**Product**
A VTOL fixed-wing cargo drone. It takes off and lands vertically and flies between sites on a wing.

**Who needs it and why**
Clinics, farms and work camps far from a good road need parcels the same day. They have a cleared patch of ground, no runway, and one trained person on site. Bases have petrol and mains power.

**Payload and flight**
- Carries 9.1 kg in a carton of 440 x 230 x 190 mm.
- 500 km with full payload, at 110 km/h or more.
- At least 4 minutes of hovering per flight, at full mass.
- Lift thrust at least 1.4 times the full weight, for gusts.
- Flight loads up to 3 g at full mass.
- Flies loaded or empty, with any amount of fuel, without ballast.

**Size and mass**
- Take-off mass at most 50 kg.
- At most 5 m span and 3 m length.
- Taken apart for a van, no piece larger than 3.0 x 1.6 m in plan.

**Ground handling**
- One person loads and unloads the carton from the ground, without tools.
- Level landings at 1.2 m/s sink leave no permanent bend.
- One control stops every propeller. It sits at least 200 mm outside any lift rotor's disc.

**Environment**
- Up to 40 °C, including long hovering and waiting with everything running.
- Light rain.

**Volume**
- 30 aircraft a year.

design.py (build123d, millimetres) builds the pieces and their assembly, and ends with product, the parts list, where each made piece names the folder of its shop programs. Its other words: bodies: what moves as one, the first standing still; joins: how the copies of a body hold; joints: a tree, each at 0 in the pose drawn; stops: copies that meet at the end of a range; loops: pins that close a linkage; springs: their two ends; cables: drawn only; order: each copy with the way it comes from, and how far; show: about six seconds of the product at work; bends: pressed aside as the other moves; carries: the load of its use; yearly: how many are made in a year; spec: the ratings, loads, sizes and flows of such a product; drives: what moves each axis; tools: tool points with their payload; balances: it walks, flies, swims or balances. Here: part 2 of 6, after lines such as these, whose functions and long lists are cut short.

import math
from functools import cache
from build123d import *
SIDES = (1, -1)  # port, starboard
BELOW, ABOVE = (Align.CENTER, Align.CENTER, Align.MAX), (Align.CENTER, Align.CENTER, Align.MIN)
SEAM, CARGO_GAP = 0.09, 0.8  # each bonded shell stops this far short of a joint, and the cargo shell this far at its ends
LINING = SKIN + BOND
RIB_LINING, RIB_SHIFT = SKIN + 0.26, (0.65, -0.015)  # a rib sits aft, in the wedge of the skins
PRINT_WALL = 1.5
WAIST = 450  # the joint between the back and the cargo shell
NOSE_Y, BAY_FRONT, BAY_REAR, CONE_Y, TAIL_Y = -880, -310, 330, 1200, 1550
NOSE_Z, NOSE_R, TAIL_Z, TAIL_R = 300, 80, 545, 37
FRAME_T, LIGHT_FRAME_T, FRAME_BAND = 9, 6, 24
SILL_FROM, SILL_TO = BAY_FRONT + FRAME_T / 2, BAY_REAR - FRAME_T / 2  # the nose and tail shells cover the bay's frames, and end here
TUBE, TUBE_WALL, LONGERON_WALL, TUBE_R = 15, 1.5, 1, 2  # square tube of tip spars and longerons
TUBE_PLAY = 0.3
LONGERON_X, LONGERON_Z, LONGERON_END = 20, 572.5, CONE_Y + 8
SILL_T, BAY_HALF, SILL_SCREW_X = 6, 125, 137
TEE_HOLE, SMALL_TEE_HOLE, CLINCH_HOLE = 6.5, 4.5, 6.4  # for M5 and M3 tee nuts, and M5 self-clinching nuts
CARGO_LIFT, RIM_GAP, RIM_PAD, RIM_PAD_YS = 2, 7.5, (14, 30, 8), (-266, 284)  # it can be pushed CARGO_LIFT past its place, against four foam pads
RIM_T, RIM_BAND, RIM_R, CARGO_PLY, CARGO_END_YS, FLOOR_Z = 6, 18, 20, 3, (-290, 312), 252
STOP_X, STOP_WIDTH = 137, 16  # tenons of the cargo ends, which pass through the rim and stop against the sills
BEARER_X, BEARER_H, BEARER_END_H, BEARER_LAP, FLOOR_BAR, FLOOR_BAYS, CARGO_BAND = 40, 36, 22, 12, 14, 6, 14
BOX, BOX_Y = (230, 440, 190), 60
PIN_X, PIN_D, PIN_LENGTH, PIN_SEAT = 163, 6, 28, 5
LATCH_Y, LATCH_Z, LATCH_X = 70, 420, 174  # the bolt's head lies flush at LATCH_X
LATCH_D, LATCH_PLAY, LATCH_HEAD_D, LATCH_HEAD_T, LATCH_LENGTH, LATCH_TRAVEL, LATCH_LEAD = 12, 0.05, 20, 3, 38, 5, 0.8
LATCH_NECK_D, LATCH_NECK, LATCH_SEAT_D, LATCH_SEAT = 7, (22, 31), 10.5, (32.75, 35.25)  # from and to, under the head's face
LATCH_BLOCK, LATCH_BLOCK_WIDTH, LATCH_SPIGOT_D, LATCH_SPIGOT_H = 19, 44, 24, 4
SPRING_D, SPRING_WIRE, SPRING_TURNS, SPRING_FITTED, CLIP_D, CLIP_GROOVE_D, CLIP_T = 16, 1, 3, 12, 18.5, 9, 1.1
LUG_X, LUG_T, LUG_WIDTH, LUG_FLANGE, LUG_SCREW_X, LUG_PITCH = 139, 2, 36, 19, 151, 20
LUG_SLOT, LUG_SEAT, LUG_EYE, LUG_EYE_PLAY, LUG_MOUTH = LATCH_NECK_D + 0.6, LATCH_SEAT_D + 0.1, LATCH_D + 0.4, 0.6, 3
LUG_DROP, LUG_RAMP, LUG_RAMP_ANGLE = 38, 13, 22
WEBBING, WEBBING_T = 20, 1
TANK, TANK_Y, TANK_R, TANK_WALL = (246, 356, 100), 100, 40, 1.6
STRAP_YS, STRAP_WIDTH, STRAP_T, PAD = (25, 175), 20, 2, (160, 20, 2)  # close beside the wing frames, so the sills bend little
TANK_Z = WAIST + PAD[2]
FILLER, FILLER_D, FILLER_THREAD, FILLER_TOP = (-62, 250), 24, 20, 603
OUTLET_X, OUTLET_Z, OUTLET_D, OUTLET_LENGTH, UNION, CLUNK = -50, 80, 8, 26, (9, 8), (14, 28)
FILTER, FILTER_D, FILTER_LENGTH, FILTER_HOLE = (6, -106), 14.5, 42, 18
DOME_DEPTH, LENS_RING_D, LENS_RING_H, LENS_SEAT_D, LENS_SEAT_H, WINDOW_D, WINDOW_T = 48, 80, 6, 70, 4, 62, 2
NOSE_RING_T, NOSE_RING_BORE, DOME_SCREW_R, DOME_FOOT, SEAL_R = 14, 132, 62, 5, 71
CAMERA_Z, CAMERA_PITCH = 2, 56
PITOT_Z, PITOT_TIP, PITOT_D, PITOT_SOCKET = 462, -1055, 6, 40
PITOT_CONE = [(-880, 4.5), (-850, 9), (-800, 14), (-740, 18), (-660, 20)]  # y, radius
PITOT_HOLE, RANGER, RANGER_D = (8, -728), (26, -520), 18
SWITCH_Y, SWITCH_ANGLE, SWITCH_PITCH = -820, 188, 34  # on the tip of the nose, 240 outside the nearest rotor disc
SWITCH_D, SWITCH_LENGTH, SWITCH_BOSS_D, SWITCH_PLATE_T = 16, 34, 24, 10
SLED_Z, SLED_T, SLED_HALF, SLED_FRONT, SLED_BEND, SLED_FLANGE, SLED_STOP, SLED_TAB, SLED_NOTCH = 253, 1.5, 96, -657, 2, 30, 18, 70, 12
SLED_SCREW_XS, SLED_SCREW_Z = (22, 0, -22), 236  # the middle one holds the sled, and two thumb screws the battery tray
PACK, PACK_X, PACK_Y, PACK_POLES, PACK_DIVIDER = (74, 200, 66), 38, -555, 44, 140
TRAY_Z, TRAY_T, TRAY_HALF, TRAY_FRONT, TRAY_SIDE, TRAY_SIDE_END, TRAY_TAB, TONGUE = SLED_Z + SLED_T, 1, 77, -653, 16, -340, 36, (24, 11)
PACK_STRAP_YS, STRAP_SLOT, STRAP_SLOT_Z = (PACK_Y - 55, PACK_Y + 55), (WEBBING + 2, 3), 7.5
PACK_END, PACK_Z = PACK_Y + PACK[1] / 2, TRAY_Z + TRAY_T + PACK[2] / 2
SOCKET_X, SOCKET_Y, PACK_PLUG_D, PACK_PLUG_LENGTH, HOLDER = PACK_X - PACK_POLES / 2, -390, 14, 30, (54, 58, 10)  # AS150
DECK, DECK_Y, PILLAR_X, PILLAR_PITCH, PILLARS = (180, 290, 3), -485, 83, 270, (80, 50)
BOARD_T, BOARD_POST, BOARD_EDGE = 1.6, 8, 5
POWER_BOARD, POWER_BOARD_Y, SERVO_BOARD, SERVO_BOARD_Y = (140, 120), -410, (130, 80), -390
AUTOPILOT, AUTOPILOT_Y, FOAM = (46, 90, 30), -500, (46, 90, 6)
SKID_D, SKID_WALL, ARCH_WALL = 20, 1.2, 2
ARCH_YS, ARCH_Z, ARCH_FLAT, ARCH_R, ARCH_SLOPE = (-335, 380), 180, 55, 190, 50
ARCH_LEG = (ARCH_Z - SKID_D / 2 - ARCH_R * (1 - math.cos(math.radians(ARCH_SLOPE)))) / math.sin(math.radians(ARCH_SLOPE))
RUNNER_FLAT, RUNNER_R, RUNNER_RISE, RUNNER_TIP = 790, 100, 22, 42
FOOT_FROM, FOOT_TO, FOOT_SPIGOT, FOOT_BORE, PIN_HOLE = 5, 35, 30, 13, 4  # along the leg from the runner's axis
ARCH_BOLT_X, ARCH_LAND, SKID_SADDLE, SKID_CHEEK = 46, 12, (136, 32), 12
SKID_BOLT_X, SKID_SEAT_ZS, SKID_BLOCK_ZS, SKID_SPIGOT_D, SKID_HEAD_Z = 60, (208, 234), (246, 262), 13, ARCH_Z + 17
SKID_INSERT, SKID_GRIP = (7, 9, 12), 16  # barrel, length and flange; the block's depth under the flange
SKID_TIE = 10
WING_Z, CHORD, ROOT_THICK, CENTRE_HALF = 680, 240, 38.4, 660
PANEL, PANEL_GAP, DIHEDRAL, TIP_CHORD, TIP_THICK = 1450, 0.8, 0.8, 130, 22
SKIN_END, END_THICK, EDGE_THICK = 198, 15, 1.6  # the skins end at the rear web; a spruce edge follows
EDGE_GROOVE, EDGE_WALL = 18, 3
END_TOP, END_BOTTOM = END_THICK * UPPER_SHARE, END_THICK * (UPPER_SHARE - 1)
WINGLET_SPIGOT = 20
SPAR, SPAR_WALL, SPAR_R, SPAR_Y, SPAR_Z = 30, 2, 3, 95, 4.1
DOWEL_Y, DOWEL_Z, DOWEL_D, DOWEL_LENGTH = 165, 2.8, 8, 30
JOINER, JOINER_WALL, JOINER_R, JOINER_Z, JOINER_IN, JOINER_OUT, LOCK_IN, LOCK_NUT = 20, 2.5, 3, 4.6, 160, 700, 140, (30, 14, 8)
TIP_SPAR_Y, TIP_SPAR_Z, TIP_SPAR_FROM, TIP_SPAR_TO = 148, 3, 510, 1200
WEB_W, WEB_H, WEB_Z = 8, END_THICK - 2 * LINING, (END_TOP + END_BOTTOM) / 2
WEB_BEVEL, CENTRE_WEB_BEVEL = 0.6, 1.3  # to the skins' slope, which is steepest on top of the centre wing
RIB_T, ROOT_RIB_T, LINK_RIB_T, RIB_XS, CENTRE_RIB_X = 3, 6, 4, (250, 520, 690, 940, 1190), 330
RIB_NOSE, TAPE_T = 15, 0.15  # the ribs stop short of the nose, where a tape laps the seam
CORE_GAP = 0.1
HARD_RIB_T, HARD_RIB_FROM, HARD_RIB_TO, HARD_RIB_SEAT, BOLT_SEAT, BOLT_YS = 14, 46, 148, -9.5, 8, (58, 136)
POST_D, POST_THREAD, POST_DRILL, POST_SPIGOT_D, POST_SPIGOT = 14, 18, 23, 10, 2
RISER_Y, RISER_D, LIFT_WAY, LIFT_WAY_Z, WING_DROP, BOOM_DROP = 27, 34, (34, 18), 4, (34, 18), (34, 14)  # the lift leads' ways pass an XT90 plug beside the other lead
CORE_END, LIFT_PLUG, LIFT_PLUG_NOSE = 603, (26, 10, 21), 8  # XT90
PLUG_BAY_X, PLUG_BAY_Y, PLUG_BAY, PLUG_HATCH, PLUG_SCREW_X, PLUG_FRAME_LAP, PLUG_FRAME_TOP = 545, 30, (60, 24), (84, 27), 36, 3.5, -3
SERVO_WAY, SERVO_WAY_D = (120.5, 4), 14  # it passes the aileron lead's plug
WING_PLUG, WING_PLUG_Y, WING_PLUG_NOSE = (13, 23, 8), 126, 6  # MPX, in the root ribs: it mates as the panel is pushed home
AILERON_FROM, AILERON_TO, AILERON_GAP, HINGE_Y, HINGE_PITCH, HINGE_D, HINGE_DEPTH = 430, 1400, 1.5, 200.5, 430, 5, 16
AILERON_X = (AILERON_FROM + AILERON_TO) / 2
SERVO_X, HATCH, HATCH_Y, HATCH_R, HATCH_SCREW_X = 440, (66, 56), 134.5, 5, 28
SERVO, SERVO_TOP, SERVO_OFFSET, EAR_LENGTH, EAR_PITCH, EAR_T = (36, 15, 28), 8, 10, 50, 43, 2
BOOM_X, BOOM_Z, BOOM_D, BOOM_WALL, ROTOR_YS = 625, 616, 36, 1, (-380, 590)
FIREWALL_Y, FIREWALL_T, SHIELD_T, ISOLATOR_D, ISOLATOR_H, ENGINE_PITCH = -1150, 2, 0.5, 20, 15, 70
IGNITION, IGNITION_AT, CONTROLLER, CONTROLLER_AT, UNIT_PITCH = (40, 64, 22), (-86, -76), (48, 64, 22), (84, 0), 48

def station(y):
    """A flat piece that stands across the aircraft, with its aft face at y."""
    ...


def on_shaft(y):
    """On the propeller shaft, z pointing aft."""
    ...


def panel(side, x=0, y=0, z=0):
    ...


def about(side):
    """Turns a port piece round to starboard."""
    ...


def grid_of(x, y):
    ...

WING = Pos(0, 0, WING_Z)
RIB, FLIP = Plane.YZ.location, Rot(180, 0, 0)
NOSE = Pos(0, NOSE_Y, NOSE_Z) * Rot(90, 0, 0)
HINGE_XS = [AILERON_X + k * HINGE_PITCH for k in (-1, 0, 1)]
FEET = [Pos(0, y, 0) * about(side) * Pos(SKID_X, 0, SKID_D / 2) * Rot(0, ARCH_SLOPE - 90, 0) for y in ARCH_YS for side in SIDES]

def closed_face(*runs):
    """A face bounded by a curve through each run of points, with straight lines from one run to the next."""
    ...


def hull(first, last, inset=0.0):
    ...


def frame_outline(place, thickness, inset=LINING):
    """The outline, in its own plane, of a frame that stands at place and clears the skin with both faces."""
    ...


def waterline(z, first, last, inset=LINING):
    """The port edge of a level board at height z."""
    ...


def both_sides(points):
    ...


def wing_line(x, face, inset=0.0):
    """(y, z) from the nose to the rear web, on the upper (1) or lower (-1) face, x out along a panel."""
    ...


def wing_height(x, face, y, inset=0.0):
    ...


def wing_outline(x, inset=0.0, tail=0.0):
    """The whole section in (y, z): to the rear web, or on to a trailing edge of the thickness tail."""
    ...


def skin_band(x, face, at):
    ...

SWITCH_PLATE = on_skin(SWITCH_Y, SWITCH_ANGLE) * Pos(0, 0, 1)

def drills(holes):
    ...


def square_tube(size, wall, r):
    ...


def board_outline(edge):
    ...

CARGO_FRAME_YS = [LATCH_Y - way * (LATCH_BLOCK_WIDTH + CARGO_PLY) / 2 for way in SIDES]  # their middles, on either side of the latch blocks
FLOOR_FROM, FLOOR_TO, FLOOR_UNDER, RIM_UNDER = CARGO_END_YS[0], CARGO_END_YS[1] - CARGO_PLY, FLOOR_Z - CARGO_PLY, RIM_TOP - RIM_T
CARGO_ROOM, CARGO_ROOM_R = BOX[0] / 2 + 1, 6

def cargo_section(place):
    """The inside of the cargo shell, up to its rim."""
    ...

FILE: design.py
def make_cargo_end(k):
    place = station(CARGO_END_YS[k])
    with BuildPart() as end:
        with BuildSketch():
            add(cargo_section(place))
            with BuildSketch(mode=Mode.SUBTRACT) as window:
                add(frame_outline(place, CARGO_PLY, FRAME_BAND))
                with Locations((0, FLOOR_Z + 6)):
                    Rectangle(400, RIM_UNDER - FLOOR_Z - 6 - CARGO_BAND, align=(Align.CENTER, Align.MIN), mode=Mode.INTERSECT)
                fillet(window.vertices(), 15)
            with Locations([(side * STOP_X, RIM_UNDER) for side in SIDES]):
                Rectangle(STOP_WIDTH, WAIST - CARGO_LIFT - RIM_UNDER, align=(Align.CENTER, Align.MIN))
        extrude(amount=CARGO_PLY)
    return end.part


def make_cargo_frame(k):
    """One of two U-frames, which take the load from the bearers up to the latch blocks and keep these from twisting."""
    place = station(CARGO_FRAME_YS[k] + CARGO_PLY / 2)
    with BuildPart() as frame:
        with BuildSketch():
            add(cargo_section(place))
            with Locations((0, FLOOR_UNDER)):
                RectangleRounded(2 * CARGO_ROOM, 400, CARGO_ROOM_R, align=(Align.CENTER, Align.MIN), mode=Mode.SUBTRACT)
                Rectangle(WEBBING + 4, 4 * WEBBING_T, mode=Mode.SUBTRACT)  # for the strap
                with GridLocations(2 * BEARER_X, 0, 2, 1):
                    Rectangle(CARGO_PLY + 0.2, 2 * (BEARER_H - BEARER_LAP), mode=Mode.SUBTRACT)
            with Locations([(side * (CARGO_ROOM + 24), 368) for side in SIDES]):
                SlotOverall(76, 24, rotation=90, mode=Mode.SUBTRACT)
        extrude(amount=CARGO_PLY)
    return frame.part


def make_floor_bearer():
    with BuildPart() as bearer:
        with BuildSketch():
            Polygon((FLOOR_FROM, 0), (FLOOR_FROM, -BEARER_END_H), (FLOOR_FROM + 130, -BEARER_H), (FLOOR_TO - 130, -BEARER_H), (FLOOR_TO, -BEARER_END_H), (FLOOR_TO, 0), align=None)
            with Locations([(y, -BEARER_H) for y in CARGO_FRAME_YS]):
                Rectangle(CARGO_PLY + 0.2, 2 * BEARER_LAP, mode=Mode.SUBTRACT)  # halved over the frames
        extrude(amount=CARGO_PLY / 2, both=True)
    return bearer.part


def make_cargo_floor():
    """A lattice on the two bearers. The strap passes round the bars under the carton's ends."""
    first = BOX_Y - (BOX[1] - FLOOR_BAR) / 2
    bars = [FLOOR_FROM + FLOOR_BAR / 2, (FLOOR_FROM + first) / 2, *[first + k * (BOX[1] - FLOOR_BAR) / FLOOR_BAYS for k in range(FLOOR_BAYS + 1)], FLOOR_TO]
    with BuildPart() as floor:
        with BuildSketch():
            add(board_outline(waterline(FLOOR_UNDER, FLOOR_FROM, FLOOR_TO)))
            for fore, aft in zip(bars, bars[1:]):
                outer = round(min(CARGO_ROOM - 12, waterline(FLOOR_UNDER, fore, aft)[-1][0] - FLOOR_BAR))
                for left, right in ((FLOOR_BAR / 2 - BEARER_X, BEARER_X - FLOOR_BAR / 2), (BEARER_X + FLOOR_BAR / 2, outer), (-outer, -BEARER_X - FLOOR_BAR / 2)):
                    with Locations(((left + right) / 2, (fore + aft) / 2)):
                        RectangleRounded(right - left, aft - fore - FLOOR_BAR, 8, mode=Mode.SUBTRACT)
            with Locations([(side * (CARGO_ROOM - CARGO_ROOM_R + 20), y) for side in SIDES for y in CARGO_FRAME_YS]):
                Rectangle(40.2, CARGO_PLY + 0.2, mode=Mode.SUBTRACT)
        extrude(amount=CARGO_PLY)
    return floor.part


def make_latch_block():
    half = RIM_UNDER - LATCH_Z
    with BuildPart() as block:
        with Locations((0, 0, -LATCH_SPIGOT_H)):
            Box(LATCH_BLOCK_WIDTH, 2 * half, LATCH_BLOCK - LATCH_SPIGOT_H, align=BELOW)
        Cylinder(LATCH_SPIGOT_D / 2, LATCH_SPIGOT_H, align=BELOW)
        with Locations([(way * (LATCH_BLOCK_WIDTH + LATCH_SPIGOT_D) / 4, 0, -LATCH_SPIGOT_H) for way in SIDES]):
            Box(5, 2 * half - 6, LATCH_BLOCK - LATCH_SPIGOT_H - 3, align=BELOW, mode=Mode.SUBTRACT)
        CounterBoreHole(LATCH_D / 2 + 0.15, LATCH_HEAD_D / 2 + 0.25, LATCH_HEAD_T + LATCH_TRAVEL)
        Hole(SPRING_D / 2 + 0.3, LATCH_HEAD_T + SPRING_FITTED)
        with Locations(Location((0, half, PIN_X - LATCH_X), (-90, 0, 0))):
            Hole(PIN_D / 2 + 0.1, PIN_SEAT)
    return block.part


def make_latch_bolt():
    """A push button. The shell's weight holds its seat in the lug, where the collar locks it; with the shell lifted it can be pressed in, and its neck passes the lug's slot."""
    with BuildPart() as bolt:
        Cylinder(LATCH_HEAD_D / 2, LATCH_HEAD_T, align=BELOW)
        Cylinder((LATCH_D - LATCH_PLAY) / 2, LATCH_LENGTH, align=BELOW)
        chamfer(bolt.edges().group_by(Axis.Z)[0] + bolt.edges().group_by(Axis.Z)[-1], 0.5)
        for d, first, last in ((CLIP_GROOVE_D, LATCH_BLOCK, LATCH_BLOCK + CLIP_T + 0.05), (LATCH_NECK_D, *LATCH_NECK), (LATCH_SEAT_D, *LATCH_SEAT)):
            with Locations((0, 0, -first)):
                Cylinder(LATCH_D, last - first, align=BELOW, mode=Mode.SUBTRACT)
                Cylinder(d / 2, last - first, align=BELOW)
        chamfer(bolt.edges().filter_by(GeomType.CIRCLE).filter_by_position(Axis.Z, -LATCH_NECK[1] - 0.1, -LATCH_NECK[1] + 0.1).sort_by(SortBy.RADIUS)[-1], LATCH_LEAD)
    return bolt.part


def make_latch_spring():
    rise = SPRING_FITTED - SPRING_WIRE
    with BuildPart() as spring:
        with BuildLine() as coil:
            Helix(rise / SPRING_TURNS, rise, (SPRING_D - SPRING_WIRE) / 2, (0, 0, SPRING_WIRE / 2))
        with BuildSketch(Plane(coil.line @ 0, z_dir=coil.line % 0)):
            Circle(SPRING_WIRE / 2)
        sweep(path=coil.line, is_frenet=True)
    return spring.part


def bent_section(t, r, flat, drop):
    """A sheet whose top lies on y = 0 for x < 0 and that bends down with its outer face on x = 0."""
    with BuildSketch() as section:
        Polygon((-flat, 0), (-flat, -t), (-t, -t), (-t, -drop), (0, -drop), (0, 0), align=None)
        fillet(section.vertices().filter_by(lambda v: abs(v.X + t) + abs(v.Y + t) < 1e-6), r)
        fillet(section.vertices().filter_by(lambda v: abs(v.X) + abs(v.Y) < 1e-6), r + t)
    return section.sketch


def keyhole():
    """About the seat of the latched bolt, y up: the eye passes the collar wherever the shell is lifted 1.2 to 2.8."""
    with BuildSketch() as hole:
        Circle(LUG_SEAT / 2)
        with Locations((0, CARGO_LIFT)):
            SlotCenterToCenter(2 * LUG_EYE_PLAY, LUG_EYE, rotation=90)
        Rectangle(LUG_SLOT, LUG_DROP, align=(Align.CENTER, Align.MAX))
    return hole.sketch


def make_latch_lug():
    """A keyhole whose forked end is bent outward: it presses the bolt in as the shell is lifted."""
    knee_place = Pos(2 * LUG_T, -LUG_DROP)
    with BuildPart() as lug:
        with BuildSketch(Plane.XZ):
            add(bent_section(LUG_T, LUG_T, LUG_FLANGE, LUG_DROP).mirror(Plane.YZ))
            with Locations(knee_place):
                with BuildSketch(mode=Mode.PRIVATE) as knee:
                    Circle(2 * LUG_T)
                    Circle(LUG_T, mode=Mode.SUBTRACT)
                    Polygon((0, 0), (-LUG_RAMP, 0), (-LUG_RAMP, -LUG_RAMP * math.tan(math.radians(LUG_RAMP_ANGLE))), align=None, mode=Mode.INTERSECT)
                add([knee.sketch, Rot(0, 0, LUG_RAMP_ANGLE) * Pos(-2 * LUG_T, -LUG_RAMP) * Face(Wire.make_polygon([(0, 0), (LUG_T, 0), (LUG_T, LUG_RAMP), (0, LUG_RAMP)]))])
        extrude(amount=LUG_WIDTH / 2, both=True)
        extrude(Plane.YZ * Pos(0, LATCH_Z - WAIST) * keyhole(), LUG_RAMP, both=True, mode=Mode.SUBTRACT)
        with BuildSketch(Plane(Plane.XZ.location * knee_place * Rot(0, 0, LUG_RAMP_ANGLE) * Pos(-1.5 * LUG_T, -LUG_RAMP) * Rot(0, 90, 0))):
            Rectangle(*[(LUG_SLOT + 2 * LUG_MOUTH) / math.sqrt(2)] * 2, rotation=45)  # leads the neck into the slot
        extrude(amount=LUG_T, both=True, mode=Mode.SUBTRACT)
        with Locations([(LUG_SCREW_X - LUG_X, way * LUG_PITCH / 2, 0) for way in SIDES]):
            Hole(CLINCH_HOLE / 2, LUG_T)
    return lug.part


def make_cargo_box():
    with BuildPart() as box:
        Box(*BOX, align=ABOVE)
        with Locations((0, 0, 2)):
            Box(*(size - 4 for size in BOX), align=ABOVE, mode=Mode.SUBTRACT)
        with Locations((0, 0, BOX[2])):
            Box(1, BOX[1] - 4, 2, align=BELOW, mode=Mode.SUBTRACT)  # between the flaps
    return box.part


def make_webbing(width, height):
    with BuildPart() as strap:
        with BuildSketch(Plane.XZ):
            RectangleRounded(width + 2 * WEBBING_T, height + 2 * WEBBING_T, WEBBING_T)
            Rectangle(width, height, mode=Mode.SUBTRACT)
        extrude(amount=WEBBING / 2, both=True)
    return strap.part


# ================================================================ tank
OUTLET = Location((OUTLET_X, TANK[1] / 2, OUTLET_Z), (-90, 0, 0))
CLUNK_PLACE = Location((0, TANK_Y, TANK_Z + TANK_WALL + CLUNK[0] / 2), (-90, 0, 0))  # on its hose it follows the fuel


def make_tank():
    width, length, height = TANK
    neck = (FILLER[0], FILLER[1] - TANK_Y, height - TANK_WALL)
    with BuildPart() as tank:
        for inset, mode in ((0, Mode.ADD), (TANK_WALL, Mode.SUBTRACT)):
            with BuildPart(mode=mode) as room:
                with Locations((0, 0, height / 2)):
                    Box(width - 2 * inset, length - 2 * inset, height - 2 * inset)
                fillet(room.edges().filter_by(Axis.Y).group_by(Axis.Z)[-1], TANK_R - inset)
                fillet(room.edges().filter_by(Axis.Y).group_by(Axis.Z)[0], 10 - inset)
                fillet(room.faces().filter_by(Plane.XZ).edges(), 8 - inset)
        with Locations([(0, y - TANK_Y - way * (STRAP_WIDTH / 2 + 2), 0) for y, way in zip(STRAP_YS, SIDES)]):
            Box(100, 3, PAD[2] + STRAP_T, align=BELOW)  # stops against the straps
        with Locations(neck):
            Cylinder(FILLER_D / 2, FILLER_TOP - TANK_Z - neck[2], align=ABOVE)
            Cylinder(FILLER_THREAD / 2, FILLER_TOP - TANK_Z - neck[2], align=ABOVE, mode=Mode.SUBTRACT)  # M20 x 1.5
        with Locations(OUTLET):
            Hole(OUTLET_D / 2, 2 * TANK_WALL)
    return tank.part


def hose_union():
    """The nut that clamps a 3 x 5 hose on its barb."""
    with BuildPart() as union:
        with BuildSketch():
            RegularPolygon(UNION[0] / 2, 6)
        extrude(amount=UNION[1])
    return union.part


def make_tank_outlet():
    """High in the rear wall, so that nothing drains; its coupling shuts when the hose is taken off."""
    with BuildPart() as outlet:
        revolve(turned([(0, -TANK_WALL - 2), (7, -TANK_WALL - 2), (7, -TANK_WALL), (OUTLET_D / 2, -TANK_WALL), (OUTLET_D / 2, 0), (7, 0), (7, 3), (5, 3), (5, 8), (6.5, 8),
                        (6.5, OUTLET_LENGTH - UNION[1]), (0, OUTLET_LENGTH - UNION[1])]), Axis.Z)
        with Locations((0, 0, OUTLET_LENGTH - UNION[1]), (0, 0, -TANK_WALL - 2 - UNION[1])):
            add(hose_union())
        Hole(1.5)
    return outlet.part


def make_clunk():
    with BuildPart() as clunk:
        Cylinder(CLUNK[0] / 2, CLUNK[1] - UNION[1], align=BELOW)
        fillet(clunk.edges().group_by(Axis.Z)[0], 4)
        add(hose_union())
        Hole(1.5)
    return clunk.part


def make_tank_strap():
    with BuildPart() as strap:
        with BuildSketch():
            SlotCenterToCenter(2 * SILL_SCREW_X, STRAP_WIDTH)
            with GridLocations(2 * SILL_SCREW_X, 0, 2, 1):
                Circle(2.75, mode=Mode.SUBTRACT)
        extrude(amount=STRAP_T)
    return strap.part


def make_tank_pad():
    with BuildPart() as pad:
        Box(*PAD, align=ABOVE)
    return pad.part


def make_filler_cap():
    with BuildPart() as cap:
        Cylinder(15, 6, align=ABOVE)
        chamfer(cap.edges().group_by(Axis.Z)[-1], 1.5)
        Cylinder(FILLER_THREAD / 2, 12, align=BELOW)  # M20 x 1.5
        with Locations((0, 0, 6)):
            Box(20, 2, 2, align=BELOW, mode=Mode.SUBTRACT)
        Hole(0.5)  # vent
    return cap.part


def make_fuel_filter():
    with BuildPart() as fuel_filter:
        Cylinder(FILTER_D / 2, FILTER_LENGTH - 2 * UNION[1])
        chamfer(fuel_filter.edges().filter_by(GeomType.CIRCLE), 2)
        with Locations((0, 0, -FILTER_LENGTH / 2), (0, 0, FILTER_LENGTH / 2 - UNION[1])):
            add(hose_union())
        Hole(1.5)
    return fuel_filter.part


# ================================================================ nose
def make_nose_ring():
    with BuildPart() as ring:
        add(NOSE.inverse() * hull(NOSE_Y, NOSE_Y + NOSE_RING_T, LINING + 0.2))
        with BuildSketch():
            Circle(NOSE_RING_BORE / 2)
            with PolarLocations(DOME_SCREW_R + 2, 3, 90):
                Circle(8, mode=Mode.SUBTRACT)  # bosses for the inserts
        extrude(amount=2 * NOSE_RING_T, both=True, mode=Mode.SUBTRACT)
        with Locations((0, 0, -8)):
            Cylinder(NOSE_R - 6, NOSE_RING_T, align=BELOW, mode=Mode.SUBTRACT)
        with PolarLocations(DOME_SCREW_R, 3, 90):
            Hole(2)
        with BuildSketch():
            Circle(SEAL_R + 1.35)
            Circle(SEAL_R - 1.35, mode=Mode.SUBTRACT)
        extrude(amount=-1.6, mode=Mode.SUBTRACT)  # O-ring 140 x 2
    return ring.part


def make_sensor_dome():
    with BuildPart() as dome:
        with BuildSketch(Plane.XZ):
            with BuildLine():
                RadiusArc((LENS_RING_D / 2, DOME_DEPTH), (NOSE_R, 0), 78)
                Polyline((NOSE_R, 0), (SEAL_R - 4, 0), (SEAL_R - 4, 3), (NOSE_R - 2.5, 3))
                RadiusArc((NOSE_R - 2.5, 3), (LENS_RING_D / 2 + 4, DOME_DEPTH - LENS_SEAT_H), -76)
                Polyline((LENS_RING_D / 2 + 4, DOME_DEPTH - LENS_SEAT_H), (LENS_SEAT_D / 2 + 0.1, DOME_DEPTH - LENS_SEAT_H), (LENS_SEAT_D / 2 + 0.1, DOME_DEPTH), (LENS_RING_D / 2, DOME_DEPTH))
            make_face()
        revolve(axis=Axis.Z)
        with BuildSketch(Plane.XY.offset(CAMERA_Z)):  # camera seat
            Rectangle(2 * SEAL_R, 16)
            Circle(24)
            Circle(17, mode=Mode.SUBTRACT)
            with GridLocations(CAMERA_PITCH, 0, 2, 1):
                Circle(1.15, mode=Mode.SUBTRACT)
        extrude(amount=8)
        with BuildPart():  # screw wells, closed to the inside
            with PolarLocations(DOME_SCREW_R, 3, 90):
                Cylinder(4.7, DOME_DEPTH, align=ABOVE)
            with BuildSketch(Plane.XZ):
                with BuildLine():
                    RadiusArc((LENS_RING_D / 2, DOME_DEPTH - 2), (NOSE_R - 1.5, 0), 77)
                    Polyline((NOSE_R - 1.5, 0), (LENS_RING_D / 2, 0), (LENS_RING_D / 2, DOME_DEPTH - 2))
                make_face()
            revolve(axis=Axis.Z, mode=Mode.INTERSECT)
        with PolarLocations(DOME_SCREW_R, 3, 90):
            with Locations((4, 0, 0)):
                Box(18, 11, DOME_FOOT, align=ABOVE)
            Cylinder(1.7, DOME_FOOT, align=ABOVE, mode=Mode.SUBTRACT)
            with Locations((0, 0, DOME_FOOT)):
                Cylinder(3.2, DOME_DEPTH, align=ABOVE, mode=Mode.SUBTRACT)
    return dome.part


def turned(profile):
    """A section to revolve, from (radius, z) corners."""
    return Plane.XZ * Face(Wire.make_polygon(profile))


LENS_RING = [(WINDOW_D / 2 - 2, -LENS_SEAT_H), (LENS_SEAT_D / 2 - 0.5, -LENS_SEAT_H), (LENS_SEAT_D / 2, 0.5 - LENS_SEAT_H), (LENS_SEAT_D / 2, 0), (LENS_RING_D / 2, 0), (LENS_RING_D / 2, 2),
             (LENS_RING_D / 2 - 4, LENS_RING_H), (WINDOW_D / 2 + 0.6, LENS_RING_H), (WINDOW_D / 2 + 0.1, LENS_RING_H - 0.5), (WINDOW_D / 2 + 0.1, 2), (WINDOW_D / 2 - 2, 2)]


def make_lens_ring():
    with BuildPart() as ring:
        revolve(turned(LENS_RING), Axis.Z)
    return ring.part


def make_disc(d, thick, bore=0):
    with BuildPart() as disc:
        Cylinder(d / 2, thick, align=ABOVE)
        if bore:
            Hole(bore / 2)
    return disc.part


def make_camera():
    with BuildPart() as camera:
        Box(42, 42, 34, align=BELOW)
        fillet(camera.edges().filter_by(Axis.Z), 4)
        Box(CAMERA_PITCH + 10, 14, 3, align=BELOW)
        Cylinder(16, 42, align=ABOVE)
        with Locations((0, 0, 42)):
            Hole(12, 2)
        with GridLocations(CAMERA_PITCH, 0, 2, 1):
            Hole(1.6)
    return camera.part


def make_pitot_fairing():
    first, last = PITOT_CONE[0][0], PITOT_CONE[-1][0]
    axis = Axis((0, 0, PITOT_Z), (0, 1, 0))
    with BuildPart() as fairing:
        for rows, inset, mode in ((PITOT_CONE, 0, Mode.ADD), ([(first + PITOT_SOCKET, 9), *PITOT_CONE[2:]], PRINT_WALL, Mode.SUBTRACT)):
            outline = closed_face([(0, y, PITOT_Z + inset - r) for y, r in rows], [(0, last, PITOT_Z)], [(0, rows[0][0], PITOT_Z)])
            revolve(outline, axis, mode=mode)
        add(hull(-820, -640, -0.25), mode=Mode.SUBTRACT)
        with Locations(Location((0, first, PITOT_Z), (-90, 0, 0))):
            Cylinder(PITOT_D / 2 + 0.1, PITOT_SOCKET, align=ABOVE, mode=Mode.SUBTRACT)
    return fairing.part


def make_pitot_probe():
    with BuildPart() as probe:
        Cylinder(PITOT_D / 2, PITOT_CONE[0][0] + PITOT_SOCKET - PITOT_TIP, align=BELOW)
        chamfer(probe.edges().group_by(Axis.Z)[-1], 1.5)
        Hole(1)
    return probe.part


def make_rangefinder():
    with BuildPart() as finder:
        Box(24, 36, 16, align=ABOVE)
        Cylinder(RANGER_D / 2, 6, align=BELOW)
    return finder.part


def make_switch_plate():
    with BuildPart() as plate:
        Box(SWITCH_PITCH + SWITCH_BOSS_D + 10, SWITCH_BOSS_D + 10, SWITCH_PLATE_T, align=BELOW)
        add(SWITCH_PLATE.inverse() * hull(SWITCH_Y - 50, SWITCH_Y + 50, LINING), mode=Mode.INTERSECT)
        with GridLocations(SWITCH_PITCH, 0, 2, 1):
            Cylinder(SWITCH_BOSS_D / 2, SWITCH_PLATE_T, align=BELOW)
            Hole(SWITCH_D / 2 + 0.2)
    return plate.part


def make_panel_switch(knob):
    with BuildPart() as switch:
        Cylinder(SWITCH_D / 2, SWITCH_LENGTH, align=BELOW)
        Cylinder(11, 2, align=ABOVE)
        Box(*knob, align=ABOVE)
    return switch.part


# ================================================================ equipment sled
PILLAR_PLACES = [Pos(0, DECK_Y, 0) * place for place in grid_of(2 * PILLAR_X, PILLAR_PITCH)]
BOARD_PLACES = [[Pos(0, y, 0) * place for place in grid_of(w - 2 * BOARD_EDGE, h - 2 * BOARD_EDGE)] for (w, h), y in ((POWER_BOARD, POWER_BOARD_Y), (SERVO_BOARD, SERVO_BOARD_Y))]
DECK_WINDOWS = [[(0, -410, 110, 90), (50, -545, 52, 130), (-30, -598, 88, 36)],  # x, y, width and length, in the lower deck and in the upper
                [(0, -385, 104, 50), (0, -438, 104, 16), (-62, -536, 40, 40), (62, -536, 40, 40), (-30, -594, 60, 36)]]


def sled_openings():
    with BuildSketch() as openings:
        with Locations(PILLAR_PLACES):
            Circle(2.25)
        with Locations((0, PACK_Y)):
            with GridLocations(2 * PACK_X, 92, 2, 2):
                RectangleRounded(56, 78, 10)
        with Locations((0, -384)):
            RectangleRounded(2 * SLED_TAB, 116, 14)
    return openings.sketch


def make_sled():
    """Its aft flange is screwed to the bay's frame; its front one stops the packs and takes the tray's tongues."""
    end, middle, bend = SILL_FROM + SLED_T, DECK_Y, SLED_BEND + SLED_T
    with BuildPart() as sled:
        extrude(Plane.YZ * Pos(end, SLED_T) * bent_section(SLED_T, SLED_BEND, end - middle, SLED_FLANGE), SLED_HALF, both=True)
        extrude(Plane.YZ * Location((SLED_FRONT, 0), 180) * bent_section(SLED_T, SLED_BEND, middle - SLED_FRONT, SLED_STOP), SLED_HALF, both=True)
        with Locations([(side * SLED_HALF, y, 0) for side in SIDES for y in (end, SLED_FRONT)]):
            Box(2 * (SLED_HALF - SLED_TAB), 2 * SLED_NOTCH, 2 * SLED_FLANGE, mode=Mode.SUBTRACT)  # the flanges are narrower than the belly
        extrude(sled_openings(), SLED_T, mode=Mode.SUBTRACT)
        with Locations([(side * PACK_X, SLED_FRONT, 0) for side in SIDES]):
            Box(TONGUE[0] + 1, 2 * bend, 2 * bend, mode=Mode.SUBTRACT)
        with Locations([Location((x, end, SLED_SCREW_Z - SLED_Z), (-90, 0, 0)) for x in SLED_SCREW_XS]):
            Hole(2.75, SLED_T)
    return sled.part


TRAY_END = SILL_FROM + SLED_T + TRAY_T
TRAY_HOLES = [(x, 2.75 if x else 6) for x in SLED_SCREW_XS]  # the middle one clears the sled's screw


def tray_floor():
    """The flat between the tray's bends, with its two tongues."""
    half, end, (width, length) = TRAY_HALF - 2 * TRAY_T, TRAY_END - 2 * TRAY_T, TONGUE
    with BuildSketch() as floor:
        Polygon(*both_sides([(PACK_X - width / 2, TRAY_FRONT), (PACK_X - width / 2, TRAY_FRONT - length + 4), (PACK_X - width / 2 + 4, TRAY_FRONT - length), (PACK_X + width / 2 - 4, TRAY_FRONT - length),
                             (PACK_X + width / 2, TRAY_FRONT - length + 4), (PACK_X + width / 2, TRAY_FRONT), (half, TRAY_FRONT), (half, TRAY_SIDE_END + 4), (TRAY_TAB, end - 6), (TRAY_TAB, end)]), align=None)
        with Locations((0, PACK_Y)):
            with GridLocations(2 * PACK_X - 3, 92, 2, 2):
                RectangleRounded(56, 78, 10, mode=Mode.SUBTRACT)
        with Locations([(side * 49, -420) for side in SIDES]):
            RectangleRounded(36, 56, 8, mode=Mode.SUBTRACT)
        with Locations((0, -358)):
            RectangleRounded(124, 52, 20, mode=Mode.SUBTRACT)  # for the fingers
    return floor.sketch


def make_battery_tray():
    """A drawer: both packs are strapped in on the bench."""
    with BuildPart() as tray:
        extrude(tray_floor(), TRAY_T)
        for side in SIDES:
            section = Plane.XZ * Location((-TRAY_HALF, 0), 180) * bent_section(TRAY_T, TRAY_T, 3 * TRAY_T, TRAY_SIDE)
            extrude(Pos(0, (TRAY_FRONT + TRAY_SIDE_END) / 2, 0) * about(side) * section, (TRAY_SIDE_END - TRAY_FRONT) / 2, both=True)
        extrude(Plane.YZ * Pos(TRAY_END, TRAY_T) * bent_section(TRAY_T, TRAY_T, 3 * TRAY_T, SLED_FLANGE), TRAY_TAB, both=True)
        with Locations([(side * TRAY_HALF, y, STRAP_SLOT_Z) for side in SIDES for y in PACK_STRAP_YS]):
            Box(3 * TRAY_T, *STRAP_SLOT, mode=Mode.SUBTRACT)
        for x, r in TRAY_HOLES:
            with Locations(Location((x, TRAY_END, SLED_SCREW_Z - TRAY_Z), (-90, 0, 0))):
                Hole(r, TRAY_T)
    return tray.part


def make_pack_strap():
    """Over both packs, and at each side out through the tray's slot and back up."""
    inner, low, top, t = TRAY_HALF - TRAY_T, STRAP_SLOT_Z + STRAP_SLOT[1] / 2, TRAY_T + PACK[2], WEBBING_T
    outside = [(inner - t, low - t), (TRAY_HALF + t, low - t), (TRAY_HALF + t, 2 * TRAY_SIDE), (TRAY_HALF, 2 * TRAY_SIDE), (TRAY_HALF, low), (inner, low), (inner, top + t)]
    with BuildPart() as strap:
        with BuildSketch(Plane.XZ):
            Polygon(*both_sides([(inner - t, top), *outside]), align=None)
        extrude(amount=WEBBING / 2, both=True)
    return strap.part


def make_socket_holder():
    """Bonded to the tray: it parts the packs, stops them aft, and holds their two poles where a hand reaches them from the cargo bay."""
    width, length, height = HOLDER
    end, axis = PACK_END + 0.5 + length, PACK[2] / 2
    with BuildPart() as holder:
        with Locations((0, end - length / 2, 0)):
            Box(*HOLDER, align=ABOVE)
            with Locations((0, 0, PRINT_WALL)):
                Box(width - 2 * PRINT_WALL, length - 4, height, align=ABOVE, mode=Mode.SUBTRACT)
        with Locations((0, end - length, 0)):
            Box(PRINT_WALL, PACK_DIVIDER, height, align=(Align.CENTER, Align.MAX, Align.MIN))
        with BuildSketch(Plane.XZ.offset(-end)):
            Rectangle(width, axis, align=(Align.CENTER, Align.MIN))
            with Locations((0, axis)):
                SlotOverall(width, PACK_PLUG_D + 6)
            with Locations((0, axis / 2 - 1)):
                RectangleRounded(width - 14, 14, 4, mode=Mode.SUBTRACT)
            with Locations([(side * SOCKET_X, axis) for side in SIDES]):
                Circle(PACK_PLUG_D / 2 + 0.1, mode=Mode.SUBTRACT)
        extrude(amount=8)
    return holder.part


def make_pack_plug(male):
    with BuildPart() as plug:
        Cylinder(PACK_PLUG_D / 2, PACK_PLUG_LENGTH, align=ABOVE if male else BELOW)
        Cylinder(3.5 + 0.01 * male, 15 - male, align=BELOW, mode=Mode.ADD if male else Mode.SUBTRACT)
    return plug.part

def make_deck(k):
    with BuildPart() as deck:
        with BuildSketch():
            with Locations((0, DECK_Y)):
                RectangleRounded(*DECK[:2], 8)
            for x, y, width, length in DECK_WINDOWS[k]:
                with Locations((x, y)):
                    RectangleRounded(width, length, 7, mode=Mode.SUBTRACT)
            with Locations(PILLAR_PLACES):
                Circle(2.25, mode=Mode.SUBTRACT)
            with Locations(BOARD_PLACES[k]):
                Circle(1.7, mode=Mode.SUBTRACT)
        extrude(amount=DECK[2])
    return deck.part


def make_board(size):
    with BuildPart() as board:
        with BuildSketch():
            RectangleRounded(*size, 3)
            with Locations(grid_of(size[0] - 2 * BOARD_EDGE, size[1] - 2 * BOARD_EDGE)):
                Circle(1.6, mode=Mode.SUBTRACT)
        extrude(amount=BOARD_T)
    return board.part


def make_foam_pad():
    with BuildPart() as pad:
        Box(*FOAM, align=ABOVE)
    return pad.part


def make_unit(size, sockets=1, fins=0, screws=0):
    """A cased battery or electronic unit, with keyed sockets in its +y end, cooling fins on its top and tapped holes in its base."""
    width, length, height = size
    with BuildPart() as unit:
        Box(*size, align=ABOVE)
        fillet(unit.edges().filter_by(Axis.Z), min(size) / 6)
        with Locations((0, length / 2, height / 2)):
            with GridLocations(width / (sockets + 1), 0, sockets, 1):
                Box(width / (sockets + 2), 8, min(height / 2, 8), mode=Mode.SUBTRACT)
        if fins:
            with Locations((0, 0, height)):
                with GridLocations(width / (fins + 2), 0, fins, 1):
                    Box(2.5, length, 3, align=BELOW, mode=Mode.SUBTRACT)
        if screws:
            with GridLocations(0, UNIT_PITCH, 1, screws):
                Cylinder(1.5, 6, align=ABOVE, mode=Mode.SUBTRACT)  # M3
    return unit.part


def make_lift_battery():
    with BuildPart() as pack:
        Box(*PACK, align=ABOVE)
        fillet(pack.edges().filter_by(Axis.Z), 6)
        with Locations((0, PACK[1] / 2, PACK[2] / 2)):
            with GridLocations(PACK_POLES, 0, 2, 1):
                Box(12, 8, 12, mode=Mode.SUBTRACT)  # AS150 sockets
            with Locations((PACK_POLES / 2, 0, 20)):
                Box(18, 8, 5, mode=Mode.SUBTRACT)  # balance socket
    return pack.part


# ================================================================ skids
FOOT_PIN = Pos(0, 0, FOOT_TO + FOOT_SPIGOT / 2) * Rot(90, 0, 0)


def bent_path(flat, radius, angle, leg, way):
    """A level straight about the origin in the XZ plane, with a bend up (1) or down (-1) and a leg at each end."""
    c, s = math.cos(math.radians(angle)), math.sin(math.radians(angle))
    knee = Vector(flat + radius * s, 0, way * radius * (1 - c))
    half = [Edge.make_tangent_arc((flat, 0, 0), (1, 0, 0), knee), Edge.make_line(knee, knee + Vector(c, 0, way * s) * leg)]
    return Wire([*half, Edge.make_line((-flat, 0, 0), (flat, 0, 0)), *[edge.mirror(Plane.YZ) for edge in half]])


def skid_section(path, wall):
    return Plane(path @ 0, z_dir=path % 0) * Face(Wire.make_circle(SKID_D / 2), [Wire.make_circle(SKID_D / 2 - wall)])


def make_skid_arch():
    path = bent_path(ARCH_FLAT, ARCH_R, ARCH_SLOPE, ARCH_LEG - FOOT_TO, -1)
    with BuildPart() as arch:
        sweep(skid_section(path, ARCH_WALL), path)
        with Locations([Pos(0, -ARCH_YS[0], -ARCH_Z) * foot * FOOT_PIN for foot in FEET[:2]]):
            Hole(PIN_HOLE / 2)
        with GridLocations(2 * ARCH_BOLT_X, 0, 2, 1):
            Cylinder(2.6, 2 * SKID_D, rotation=(90, 0, 0), mode=Mode.SUBTRACT)  # on the neutral axis
    return arch.part


def make_skid_foot():  # welded to the runner and pinned in the arch, which can't be welded
    with BuildPart() as foot:
        with Locations((0, 0, FOOT_FROM)):
            Cylinder(SKID_D / 2, FOOT_TO - FOOT_FROM, align=ABOVE)
            Cylinder(SKID_D / 2 - ARCH_WALL - 0.05, FOOT_TO + FOOT_SPIGOT - FOOT_FROM, align=ABOVE)
        chamfer(foot.edges().group_by(Axis.Z)[-1], 0.5)
        Hole(FOOT_BORE / 2)
        Cylinder(SKID_D / 2 + 0.1, 2 * SKID_D, rotation=(90, 0, 0), mode=Mode.SUBTRACT)  # coped for the weld
        with Locations(FOOT_PIN):
            Hole(PIN_HOLE / 2)
    return foot.part


def make_skid_runner():
    path = bent_path(RUNNER_FLAT / 2, RUNNER_R, RUNNER_RISE, RUNNER_TIP, 1)
    with BuildPart() as runner:
        sweep(skid_section(path, SKID_WALL), path)
    return runner.part


def make_tube_plug():
    with BuildPart() as plug:
        Cylinder(SKID_D / 2, 5, align=ABOVE)
        fillet(plug.edges().group_by(Axis.Z)[-1], 4)
        Cylinder(SKID_D / 2 - SKID_WALL + 0.02, 11, align=BELOW)
    return plug.part


def make_skid_saddle(k):
    y = ARCH_YS[k]
    with BuildPart() as saddle:
        with BuildSketch(Plane.XZ.offset(-y)):
            Polygon(*both_sides([(ARCH_BOLT_X - 22, ARCH_Z + 6), (ARCH_BOLT_X - 10, ARCH_Z - SKID_CHEEK), (ARCH_BOLT_X + 10, ARCH_Z - SKID_CHEEK), (SKID_SADDLE[0] / 2, ARCH_Z + 6),
                                 (SKID_SADDLE[0] / 2, SKID_SEAT_ZS[k] + 3)]), align=None)
        extrude(amount=SKID_SADDLE[1] / 2, both=True)
        add(hull(y - 40, y + 40, -0.4), mode=Mode.SUBTRACT)
        with Locations([(side * SKID_BOLT_X, y, SKID_SEAT_ZS[k]) for side in SIDES]):
            Cylinder(SKID_SPIGOT_D / 2, SKID_SEAT_ZS[k] - SKID_HEAD_Z, align=BELOW)
            Hole(2.75)
        with Locations([(side * SKID_BOLT_X, y, SKID_HEAD_Z) for side in SIDES]):
            Cylinder(5.3, 2 * SKID_D, align=BELOW, mode=Mode.SUBTRACT)
        with Locations((0, y, ARCH_Z + SKID_D / 2 + 3)):
            Box(2 * ARCH_BOLT_X - ARCH_LAND, SKID_SADDLE[1] - 6, 60, align=ABOVE, mode=Mode.SUBTRACT)
        with Locations((0, y, ARCH_Z)):
            Cylinder(SKID_D / 2 + 0.02, 200, rotation=(0, 90, 0), mode=Mode.SUBTRACT)
            Box(200, SKID_D + 0.04, SKID_D, align=BELOW, mode=Mode.SUBTRACT)
            with GridLocations(2 * ARCH_BOLT_X, 0, 3, 1):  # the arch bears only on two short lands
                Cylinder(SKID_D / 2 + 1, 2 * ARCH_BOLT_X - ARCH_LAND, rotation=(0, 90, 0), mode=Mode.SUBTRACT)
            with GridLocations(2 * ARCH_BOLT_X, 0, 2, 1):
                Cylinder(2.7, 2 * SKID_D, rotation=(90, 0, 0), mode=Mode.SUBTRACT)
    return saddle.part


def make_skid_block(k):
    y, seat, top = ARCH_YS[k], SKID_SEAT_ZS[k], SKID_BLOCK_ZS[k]
    first, last = (y - 40, BAY_FRONT - FRAME_T / 2) if k == 0 else (BAY_REAR + FRAME_T / 2, y + 44)
    with BuildPart() as block:
        with BuildSketch(*[Plane.YZ.offset(side * SKID_BOLT_X) for side in SIDES]):  # a beam over each bolt
            Polygon((first, ARCH_Z), (last, ARCH_Z), (last, top), (first if k else last - 8, top), *[(first, seat)] * (k == 0), align=None)
        extrude(amount=9, both=True)
        with Locations((0, first + 2 if k else last - 2, top)):
            Box(2 * SKID_BOLT_X + 56, 4, 70, align=BELOW)  # the flange that is bonded to the bay's frame
        if k == 0:
            with Locations((0, last - SKID_TIE / 2, seat + 12)):
                Box(2 * SKID_BOLT_X, SKID_TIE, 40, align=BELOW)  # ties the two beams together
        add(hull(first - 10, last + 10, LINING + 0.05 * k), mode=Mode.INTERSECT)  # the formed skin is thicker at the tail's keel
        split(bisect_by=Plane(on_shaft(FIREWALL_Y)), keep=Keep.BOTTOM)  # the rear block bridges two frames, and so spaces them
        with Locations((0, y, seat + 12)):
            Box(2 * SKID_BOLT_X - 40, 200, 80, align=ABOVE, mode=Mode.SUBTRACT)
        with Locations([(side * SKID_BOLT_X, y, seat) for side in SIDES]):
            Cylinder(SKID_SPIGOT_D / 2 + 0.5, 30, align=BELOW, mode=Mode.SUBTRACT)
            with Locations((0, 0, SKID_GRIP + 40)):
                CounterBoreHole(SKID_INSERT[0] / 2 + 0.1, SKID_INSERT[2] / 2 + 0.3, 40, SKID_GRIP + 40)
    return block.part


# ================================================================ wing
HARD_RIB_XS = [side * x for x in (LONGERON_X, BOOM_X) for side in SIDES]
SPAR_HALF = CENTRE_HALF - ROOT_RIB_T
LOCK = panel(1, -LOCK_IN, SPAR_Y, JOINER_Z).position - WING.position


def centre_holes(face):
    if face > 0:
        places = [*[(x, y, 12) for x in HARD_RIB_XS for y in BOLT_YS], *[(side * LOCK.X, SPAR_Y, 11) for side in SIDES]]
    else:
        places = [*[(x, y, POST_D + 1 if abs(x) < BOOM_X else 21) for x in HARD_RIB_XS for y in BOLT_YS], (0, RISER_Y, RISER_D), (0, SERVO_WAY[0], SERVO_WAY_D)]
    return [((x, y, face * 26), (0, 0, -face), d, 32) for x, y, d in places]


def plug_hatch_outline(grow=0.0):
    with BuildSketch() as outline:
        with Locations((0, PLUG_BAY_Y)):
            RectangleRounded(PLUG_HATCH[0] + 2 * grow, PLUG_HATCH[1] + 2 * grow, HATCH_R + grow)
    return outline.sketch


def centre_openings():
    """In the lower skin: each side's plug hatch, and the slot over its boom."""
    with BuildSketch() as openings:
        for side in SIDES:
            with Locations((side * PLUG_BAY_X, 0)):
                add(plug_hatch_outline())
            with Locations((side * BOOM_X, RISER_Y)):
                SlotOverall(*WING_DROP, rotation=90)
    return openings.sketch


def make_centre_skin(face):
    with BuildPart() as skin:
        extrude(skin_band(0, face, -CENTRE_HALF), 2 * CENTRE_HALF, dir=(1, 0, 0))
        add(drills(centre_holes(face)), mode=Mode.SUBTRACT)
        if face < 0:
            extrude(centre_openings(), -30, mode=Mode.SUBTRACT)
    return skin.part


def hatch_outline(grow=0.0):
    with BuildSketch() as outline:
        with Locations((SERVO_X, HATCH_Y)):
            RectangleRounded(HATCH[0] + 2 * grow, HATCH[1] + 2 * grow, HATCH_R + grow)
    return outline.sketch


def make_panel_skin(side, face):
    with BuildPart() as skin:
        loft([skin_band(x, face, x) for x in (0, PANEL)], ruled=True)
        if face < 0:
            extrude(hatch_outline(), -30, mode=Mode.SUBTRACT)
        if side < 0:
            mirror(about=Plane.YZ, mode=Mode.REPLACE)
    return skin.part


def make_centre_spar():
    with BuildPart() as spar:
        extrude(Plane.YZ * square_tube(SPAR, SPAR_WALL, SPAR_R), SPAR_HALF, both=True)
        with GridLocations(2 * LOCK.X, 0, 2, 1):
            Cylinder(2.9, SPAR, align=ABOVE, mode=Mode.SUBTRACT)
    return spar.part


def make_tip_spar():
    with BuildPart() as spar:
        extrude(Plane.YZ * square_tube(TUBE, TUBE_WALL, TUBE_R), (TIP_SPAR_TO - TIP_SPAR_FROM) / 2, both=True)
    return spar.part


def make_joiner():
    with BuildPart() as joiner:
        extrude(Plane.YZ.offset(-JOINER_IN) * square_tube(JOINER, JOINER_WALL, JOINER_R), JOINER_IN + JOINER_OUT, dir=(1, 0, 0))
        with Locations(Location((-LOCK_IN, 0, 0), (0, DIHEDRAL, 0))):
            Cylinder(2.6, JOINER, align=ABOVE, mode=Mode.SUBTRACT)
    return joiner.part


def make_joiner_nut():  # lies under the joiner's upper wall
    with BuildPart() as nut:
        Box(*LOCK_NUT, align=BELOW)
        with Locations(Location((0, 0, JOINER_WALL - JOINER / 2), (0, DIHEDRAL, 0))):
            Hole(2.5)  # M5
    return nut.part


def make_joiner_socket():
    size, way = SPAR - 2 * SPAR_WALL - 0.3, (WING * Pos(0, SPAR_Y, SPAR_Z)).inverse() * panel(1, 0, SPAR_Y, JOINER_Z)
    with BuildPart() as socket:
        with Locations((SPAR_HALF, 0, 0)):
            Box(JOINER_IN, size, size, align=(Align.MAX, Align.CENTER, Align.CENTER))
        chamfer(socket.edges().filter_by(Axis.X), 1)
        with BuildSketch(Plane(way * RIB)):
            RectangleRounded(JOINER + 0.3, JOINER + 0.3, JOINER_R)
        extrude(amount=-2 * JOINER_IN, mode=Mode.SUBTRACT)
        with Locations((LOCK.X, 0, 0)):
            Cylinder(2.9, SPAR, align=ABOVE, mode=Mode.SUBTRACT)
    return socket.part


PANEL_WEB, CENTRE_WEB = ([(-WEB_W / 2, -WEB_H / 2 - WEB_BEVEL), (WEB_W / 2, -WEB_H / 2), (WEB_W / 2, WEB_H / 2), (-WEB_W / 2, WEB_H / 2 + top)] for top in (WEB_BEVEL, CENTRE_WEB_BEVEL))


def make_web(section, length, hinges=()):
    with BuildPart() as web:
        with BuildSketch(Plane.YZ):
            Polygon(*section, align=None)
        extrude(amount=length / 2, both=True)
        for x in hinges:
            with Locations(Location((x - length / 2, 0, 0), (90, 0, 0))):
                Hole(HINGE_D / 2)
    return web.part


def edge_section(first):
    """The spruce trailing edge, from y = first."""
    share = (CHORD - first) / (CHORD - SKIN_END)
    return [(first, (END_BOTTOM + EDGE_THICK / 2) * share - EDGE_THICK / 2), (CHORD, -EDGE_THICK / 2), (CHORD, EDGE_THICK / 2), (first, (END_TOP - EDGE_THICK / 2) * share + EDGE_THICK / 2)]


EDGE_Y = SKIN_END + SEAM
EDGE_LENGTHS = {"centre": 2 * CENTRE_HALF, "inner": AILERON_FROM - AILERON_GAP, "tip": PANEL - SEAM - AILERON_TO - AILERON_GAP}


def grooved_edge():
    """The long fixed edges are grooved from the front."""
    front, floor = edge_section(EDGE_Y), edge_section(EDGE_Y + EDGE_GROOVE)
    return [*front, *[(y, z + way * EDGE_WALL) for (y, z), way in ((front[3], -1), (floor[3], -1), (floor[0], 1), (front[0], 1))]]


def make_trailing_edge(length, section):
    with BuildPart() as edge:
        with BuildSketch(Plane.YZ):
            Polygon(*section, align=None)
        extrude(amount=length / 2, both=True)
    return edge.part


def make_aileron():
    with BuildPart() as aileron:
        with BuildSketch(Plane.YZ):
            Polygon(*edge_section(HINGE_Y), align=None)
        extrude(amount=(AILERON_TO - AILERON_FROM) / 2, both=True)
        with Locations([Location((x - AILERON_X, HINGE_Y, WEB_Z), (90, 0, 0)) for x in HINGE_XS]):
            Hole(HINGE_D / 2, HINGE_DEPTH - 3)
    return aileron.part


def rib_outline(x, thickness, first=0, last=SKIN_END - WEB_W):
    with BuildSketch() as outline:
        add(Pos(*RIB_SHIFT) * wing_outline(x + thickness / 2 * (x > 0), RIB_LINING))
        with Locations((first, 0)):
            Rectangle(last - first, 80, align=(Align.MIN, Align.CENTER), mode=Mode.INTERSECT)
    return outline.sketch


def make_root_rib():
    with BuildPart() as rib:
        with BuildSketch():
            add(rib_outline(1, ROOT_RIB_T + 4))
            with Locations((SPAR_Y, JOINER_Z)):
                RectangleRounded(JOINER + 0.3, JOINER + 0.5, JOINER_R, mode=Mode.SUBTRACT)
            with Locations((DOWEL_Y, DOWEL_Z)):
                Circle(DOWEL_D / 2 + 0.15, mode=Mode.SUBTRACT)
            with Locations((45, 4)):
                SlotOverall(56, 18, mode=Mode.SUBTRACT)
            with Locations((WING_PLUG_Y, SERVO_WAY[1])):
                Rectangle(WING_PLUG[1] + 0.3, WING_PLUG[2] + 0.3, mode=Mode.SUBTRACT)
        extrude(amount=ROOT_RIB_T / 2, both=True)
    return rib.part


def panel_rib_span(k):
    """A rib's thickness, and where it begins and ends: two short ones of aluminium link the joiner to the tip spar."""
    if TIP_SPAR_FROM < RIB_XS[k] < JOINER_OUT:
        return LINK_RIB_T, SPAR_Y - JOINER / 2 - 6, TIP_SPAR_Y + TUBE / 2 + 6
    return RIB_T, wing_line(RIB_XS[k], 1)[0][0] + RIB_NOSE, SKIN_END - WEB_W


def make_panel_rib(k):
    x, (thickness, first, last) = RIB_XS[k], panel_rib_span(k)
    with BuildPart() as rib:
        with BuildSketch():
            add(rib_outline(x, thickness, first, last))
            if x < JOINER_OUT:
                with Locations((SPAR_Y, JOINER_Z)):
                    RectangleRounded(JOINER + TUBE_PLAY, JOINER + TUBE_PLAY, JOINER_R, mode=Mode.SUBTRACT)
            if x > TIP_SPAR_FROM:
                with Locations((TIP_SPAR_Y, TIP_SPAR_Z)):
                    RectangleRounded(TUBE + TUBE_PLAY, TUBE + TUBE_PLAY, TUBE_R, mode=Mode.SUBTRACT)
            else:
                with Locations(SERVO_WAY):
                    Circle(SERVO_WAY_D / 2, mode=Mode.SUBTRACT)
        extrude(amount=thickness / 2, both=True)
    return rib.part


def centre_spar_holes():
    with BuildSketch() as holes:
        with Locations((SPAR_Y, SPAR_Z)):
            RectangleRounded(SPAR + TUBE_PLAY, SPAR + TUBE_PLAY, SPAR_R)
        with Locations(SERVO_WAY):
            Circle(SERVO_WAY_D / 2)
    return holes.sketch


def make_centre_rib():
    with BuildPart() as rib:
        with BuildSketch():
            add(rib_outline(0, RIB_T, HARD_RIB_FROM))
            add(centre_spar_holes(), mode=Mode.SUBTRACT)
        extrude(amount=RIB_T / 2, both=True)
    return rib.part


PANEL_TAPE = (ROOT_RIB_T, PANEL - WINGLET_SPIGOT, PANEL - WINGLET_SPIGOT - ROOT_RIB_T)


def make_nose_tape(first, last, length, side=1):
    """Cured in the lower skin's nose, it stands up as a lap for the upper; first and last are its ends' stations along a panel."""
    def band(station, x):
        lines = [[wing_line(station, face, inset)[:5] for face in (1, -1)] for inset in (LINING - TAPE_T, LINING)]
        outer, inner = ([*upper[:0:-1], (upper[0][0], 0), *lower[1:]] for upper, lower in lines)
        return Plane.YZ.offset(x) * closed_face(outer, inner[::-1])

    with BuildPart() as tape:
        loft([band(first, first), band(last, first + length)], ruled=True)
        if side < 0:
            mirror(about=Plane.YZ, mode=Mode.REPLACE)
    return tape.part


# The foam is poured as the upper skin is closed in its tool, between dams and round waxed rods that leave the cable ways. It bonds skins, ribs and spars and
# holds the skin flat to 30 MPa
def core_section(station, x):
    return Plane.YZ.offset(x) * wing_outline(station, LINING)


def make_centre_core(side):
    first, last = LONGERON_X + HARD_RIB_T / 2, CORE_END
    with BuildPart() as core:
        extrude(core_section(0, first), last - first, dir=(1, 0, 0))
        with BuildSketch(Plane.YZ):
            add(centre_spar_holes())
            with Locations((RISER_Y, LIFT_WAY_Z)):
                SlotOverall(*LIFT_WAY)
            with Locations((SKIN_END, 0)):
                Rectangle(2 * WEB_W, 60)
        extrude(amount=CENTRE_HALF, mode=Mode.SUBTRACT)
        with Locations((CENTRE_RIB_X, HARD_RIB_FROM, 0)):
            Box(RIB_T, CHORD, 60, align=(Align.CENTER, Align.MIN, Align.CENTER), mode=Mode.SUBTRACT)
        with Locations((LOCK.X, SPAR_Y, SPAR_Z)):
            Cylinder(6, SPAR, align=ABOVE, mode=Mode.SUBTRACT)  # for the joiner's bolt
        extrude(Pos(PLUG_BAY_X, 0, PLUG_FRAME_TOP) * plug_hatch_outline(PLUG_FRAME_LAP + 0.3), -30, mode=Mode.SUBTRACT)
        with Locations((PLUG_BAY_X, PLUG_BAY_Y, LIFT_WAY_Z + LIFT_PLUG[2] / 2 + 0.2)):
            Box(*PLUG_BAY, 40, align=BELOW, mode=Mode.SUBTRACT)
        if side < 0:
            mirror(about=Plane.YZ, mode=Mode.REPLACE)
    return core.part


def make_panel_core(side):
    with BuildPart() as core:
        loft([core_section(x, x) for x in (ROOT_RIB_T, PANEL - WINGLET_SPIGOT)], ruled=True)
        for first, last, place, size, r in ((0, JOINER_OUT, (SPAR_Y, JOINER_Z), JOINER, JOINER_R), (TIP_SPAR_FROM, TIP_SPAR_TO, (TIP_SPAR_Y, TIP_SPAR_Z), TUBE, TUBE_R)):
            with BuildSketch(Plane.YZ.offset(first)):
                with Locations(place):
                    RectangleRounded(size + 2 * CORE_GAP, size + 2 * CORE_GAP, r)
            extrude(amount=last - first, mode=Mode.SUBTRACT)
        for (y, z), d, length in ((SERVO_WAY, SERVO_WAY_D, SERVO_X), ((DOWEL_Y, DOWEL_Z), DOWEL_D + 0.2, ROOT_RIB_T + 5)):
            with Locations(Location((0, y, z), (0, 90, 0))):
                Cylinder(d / 2, length, align=ABOVE, mode=Mode.SUBTRACT)
        with Locations((0, WING_PLUG_Y, SERVO_WAY[1])):
            Box(2 * WING_PLUG[0] + 1, WING_PLUG[1] + 0.3, WING_PLUG[2] + 0.3, mode=Mode.SUBTRACT)
        for k, x in enumerate(RIB_XS):
            thickness, first, last = panel_rib_span(k)
            with Locations((x, first, 0)):
                Box(thickness, last - first, 60, align=(Align.CENTER, Align.MIN, Align.CENTER), mode=Mode.SUBTRACT)
        with Locations((0, SKIN_END, 0)):
            Box(2 * PANEL, 2 * WEB_W, 60, mode=Mode.SUBTRACT)
        with Locations([Location((x, HINGE_Y, WEB_Z), (90, 0, 0)) for x in HINGE_XS]):
            Cylinder(HINGE_D / 2, HINGE_DEPTH, align=ABOVE, mode=Mode.SUBTRACT)
        extrude(Pos(0, 0, WEB_Z + SERVO[1] / 2 + 1.5) * hatch_outline(7.5), -30, mode=Mode.SUBTRACT)  # the servo's bay
        if side < 0:
            mirror(about=Plane.YZ, mode=Mode.REPLACE)
    return core.part


def hard_rib_outline():
    top = [(y, wing_height(0, 1, y, RIB_LINING + 0.2)) for y in (HARD_RIB_TO, 125, SPAR_Y + 10, 70, HARD_RIB_FROM)]
    under = lambda y: (y, wing_height(0, -1, y, RIB_LINING))
    with BuildSketch() as outline:
        with BuildLine():
            ThreePointArc(*top[:3])
            ThreePointArc(*top[2:])
            Polyline(top[-1], (HARD_RIB_FROM, HARD_RIB_SEAT), (BOLT_YS[0] + 10, HARD_RIB_SEAT), under(SPAR_Y - 16), under(SPAR_Y + 16), (BOLT_YS[1] - 14, HARD_RIB_SEAT),
                     (HARD_RIB_TO, HARD_RIB_SEAT), top[0])
        make_face()
        fillet(outline.vertices().filter_by(lambda v: abs(v.Y - HARD_RIB_SEAT) < 1e-6 and BOLT_YS[0] < v.X < BOLT_YS[1]), 6)
    return outline.sketch


def make_hard_rib():  # takes the bolts of the fuselage or of a boom
    with BuildPart() as rib:
        with BuildSketch():
            add(hard_rib_outline())
            add(centre_spar_holes(), mode=Mode.SUBTRACT)
        extrude(amount=HARD_RIB_T / 2, both=True)
        with Locations([Location((y, 30, 0), (-90, 0, 0)) for y in BOLT_YS]):
            CounterBoreHole(3.3, 5.5, 30 - BOLT_SEAT)
    return rib.part
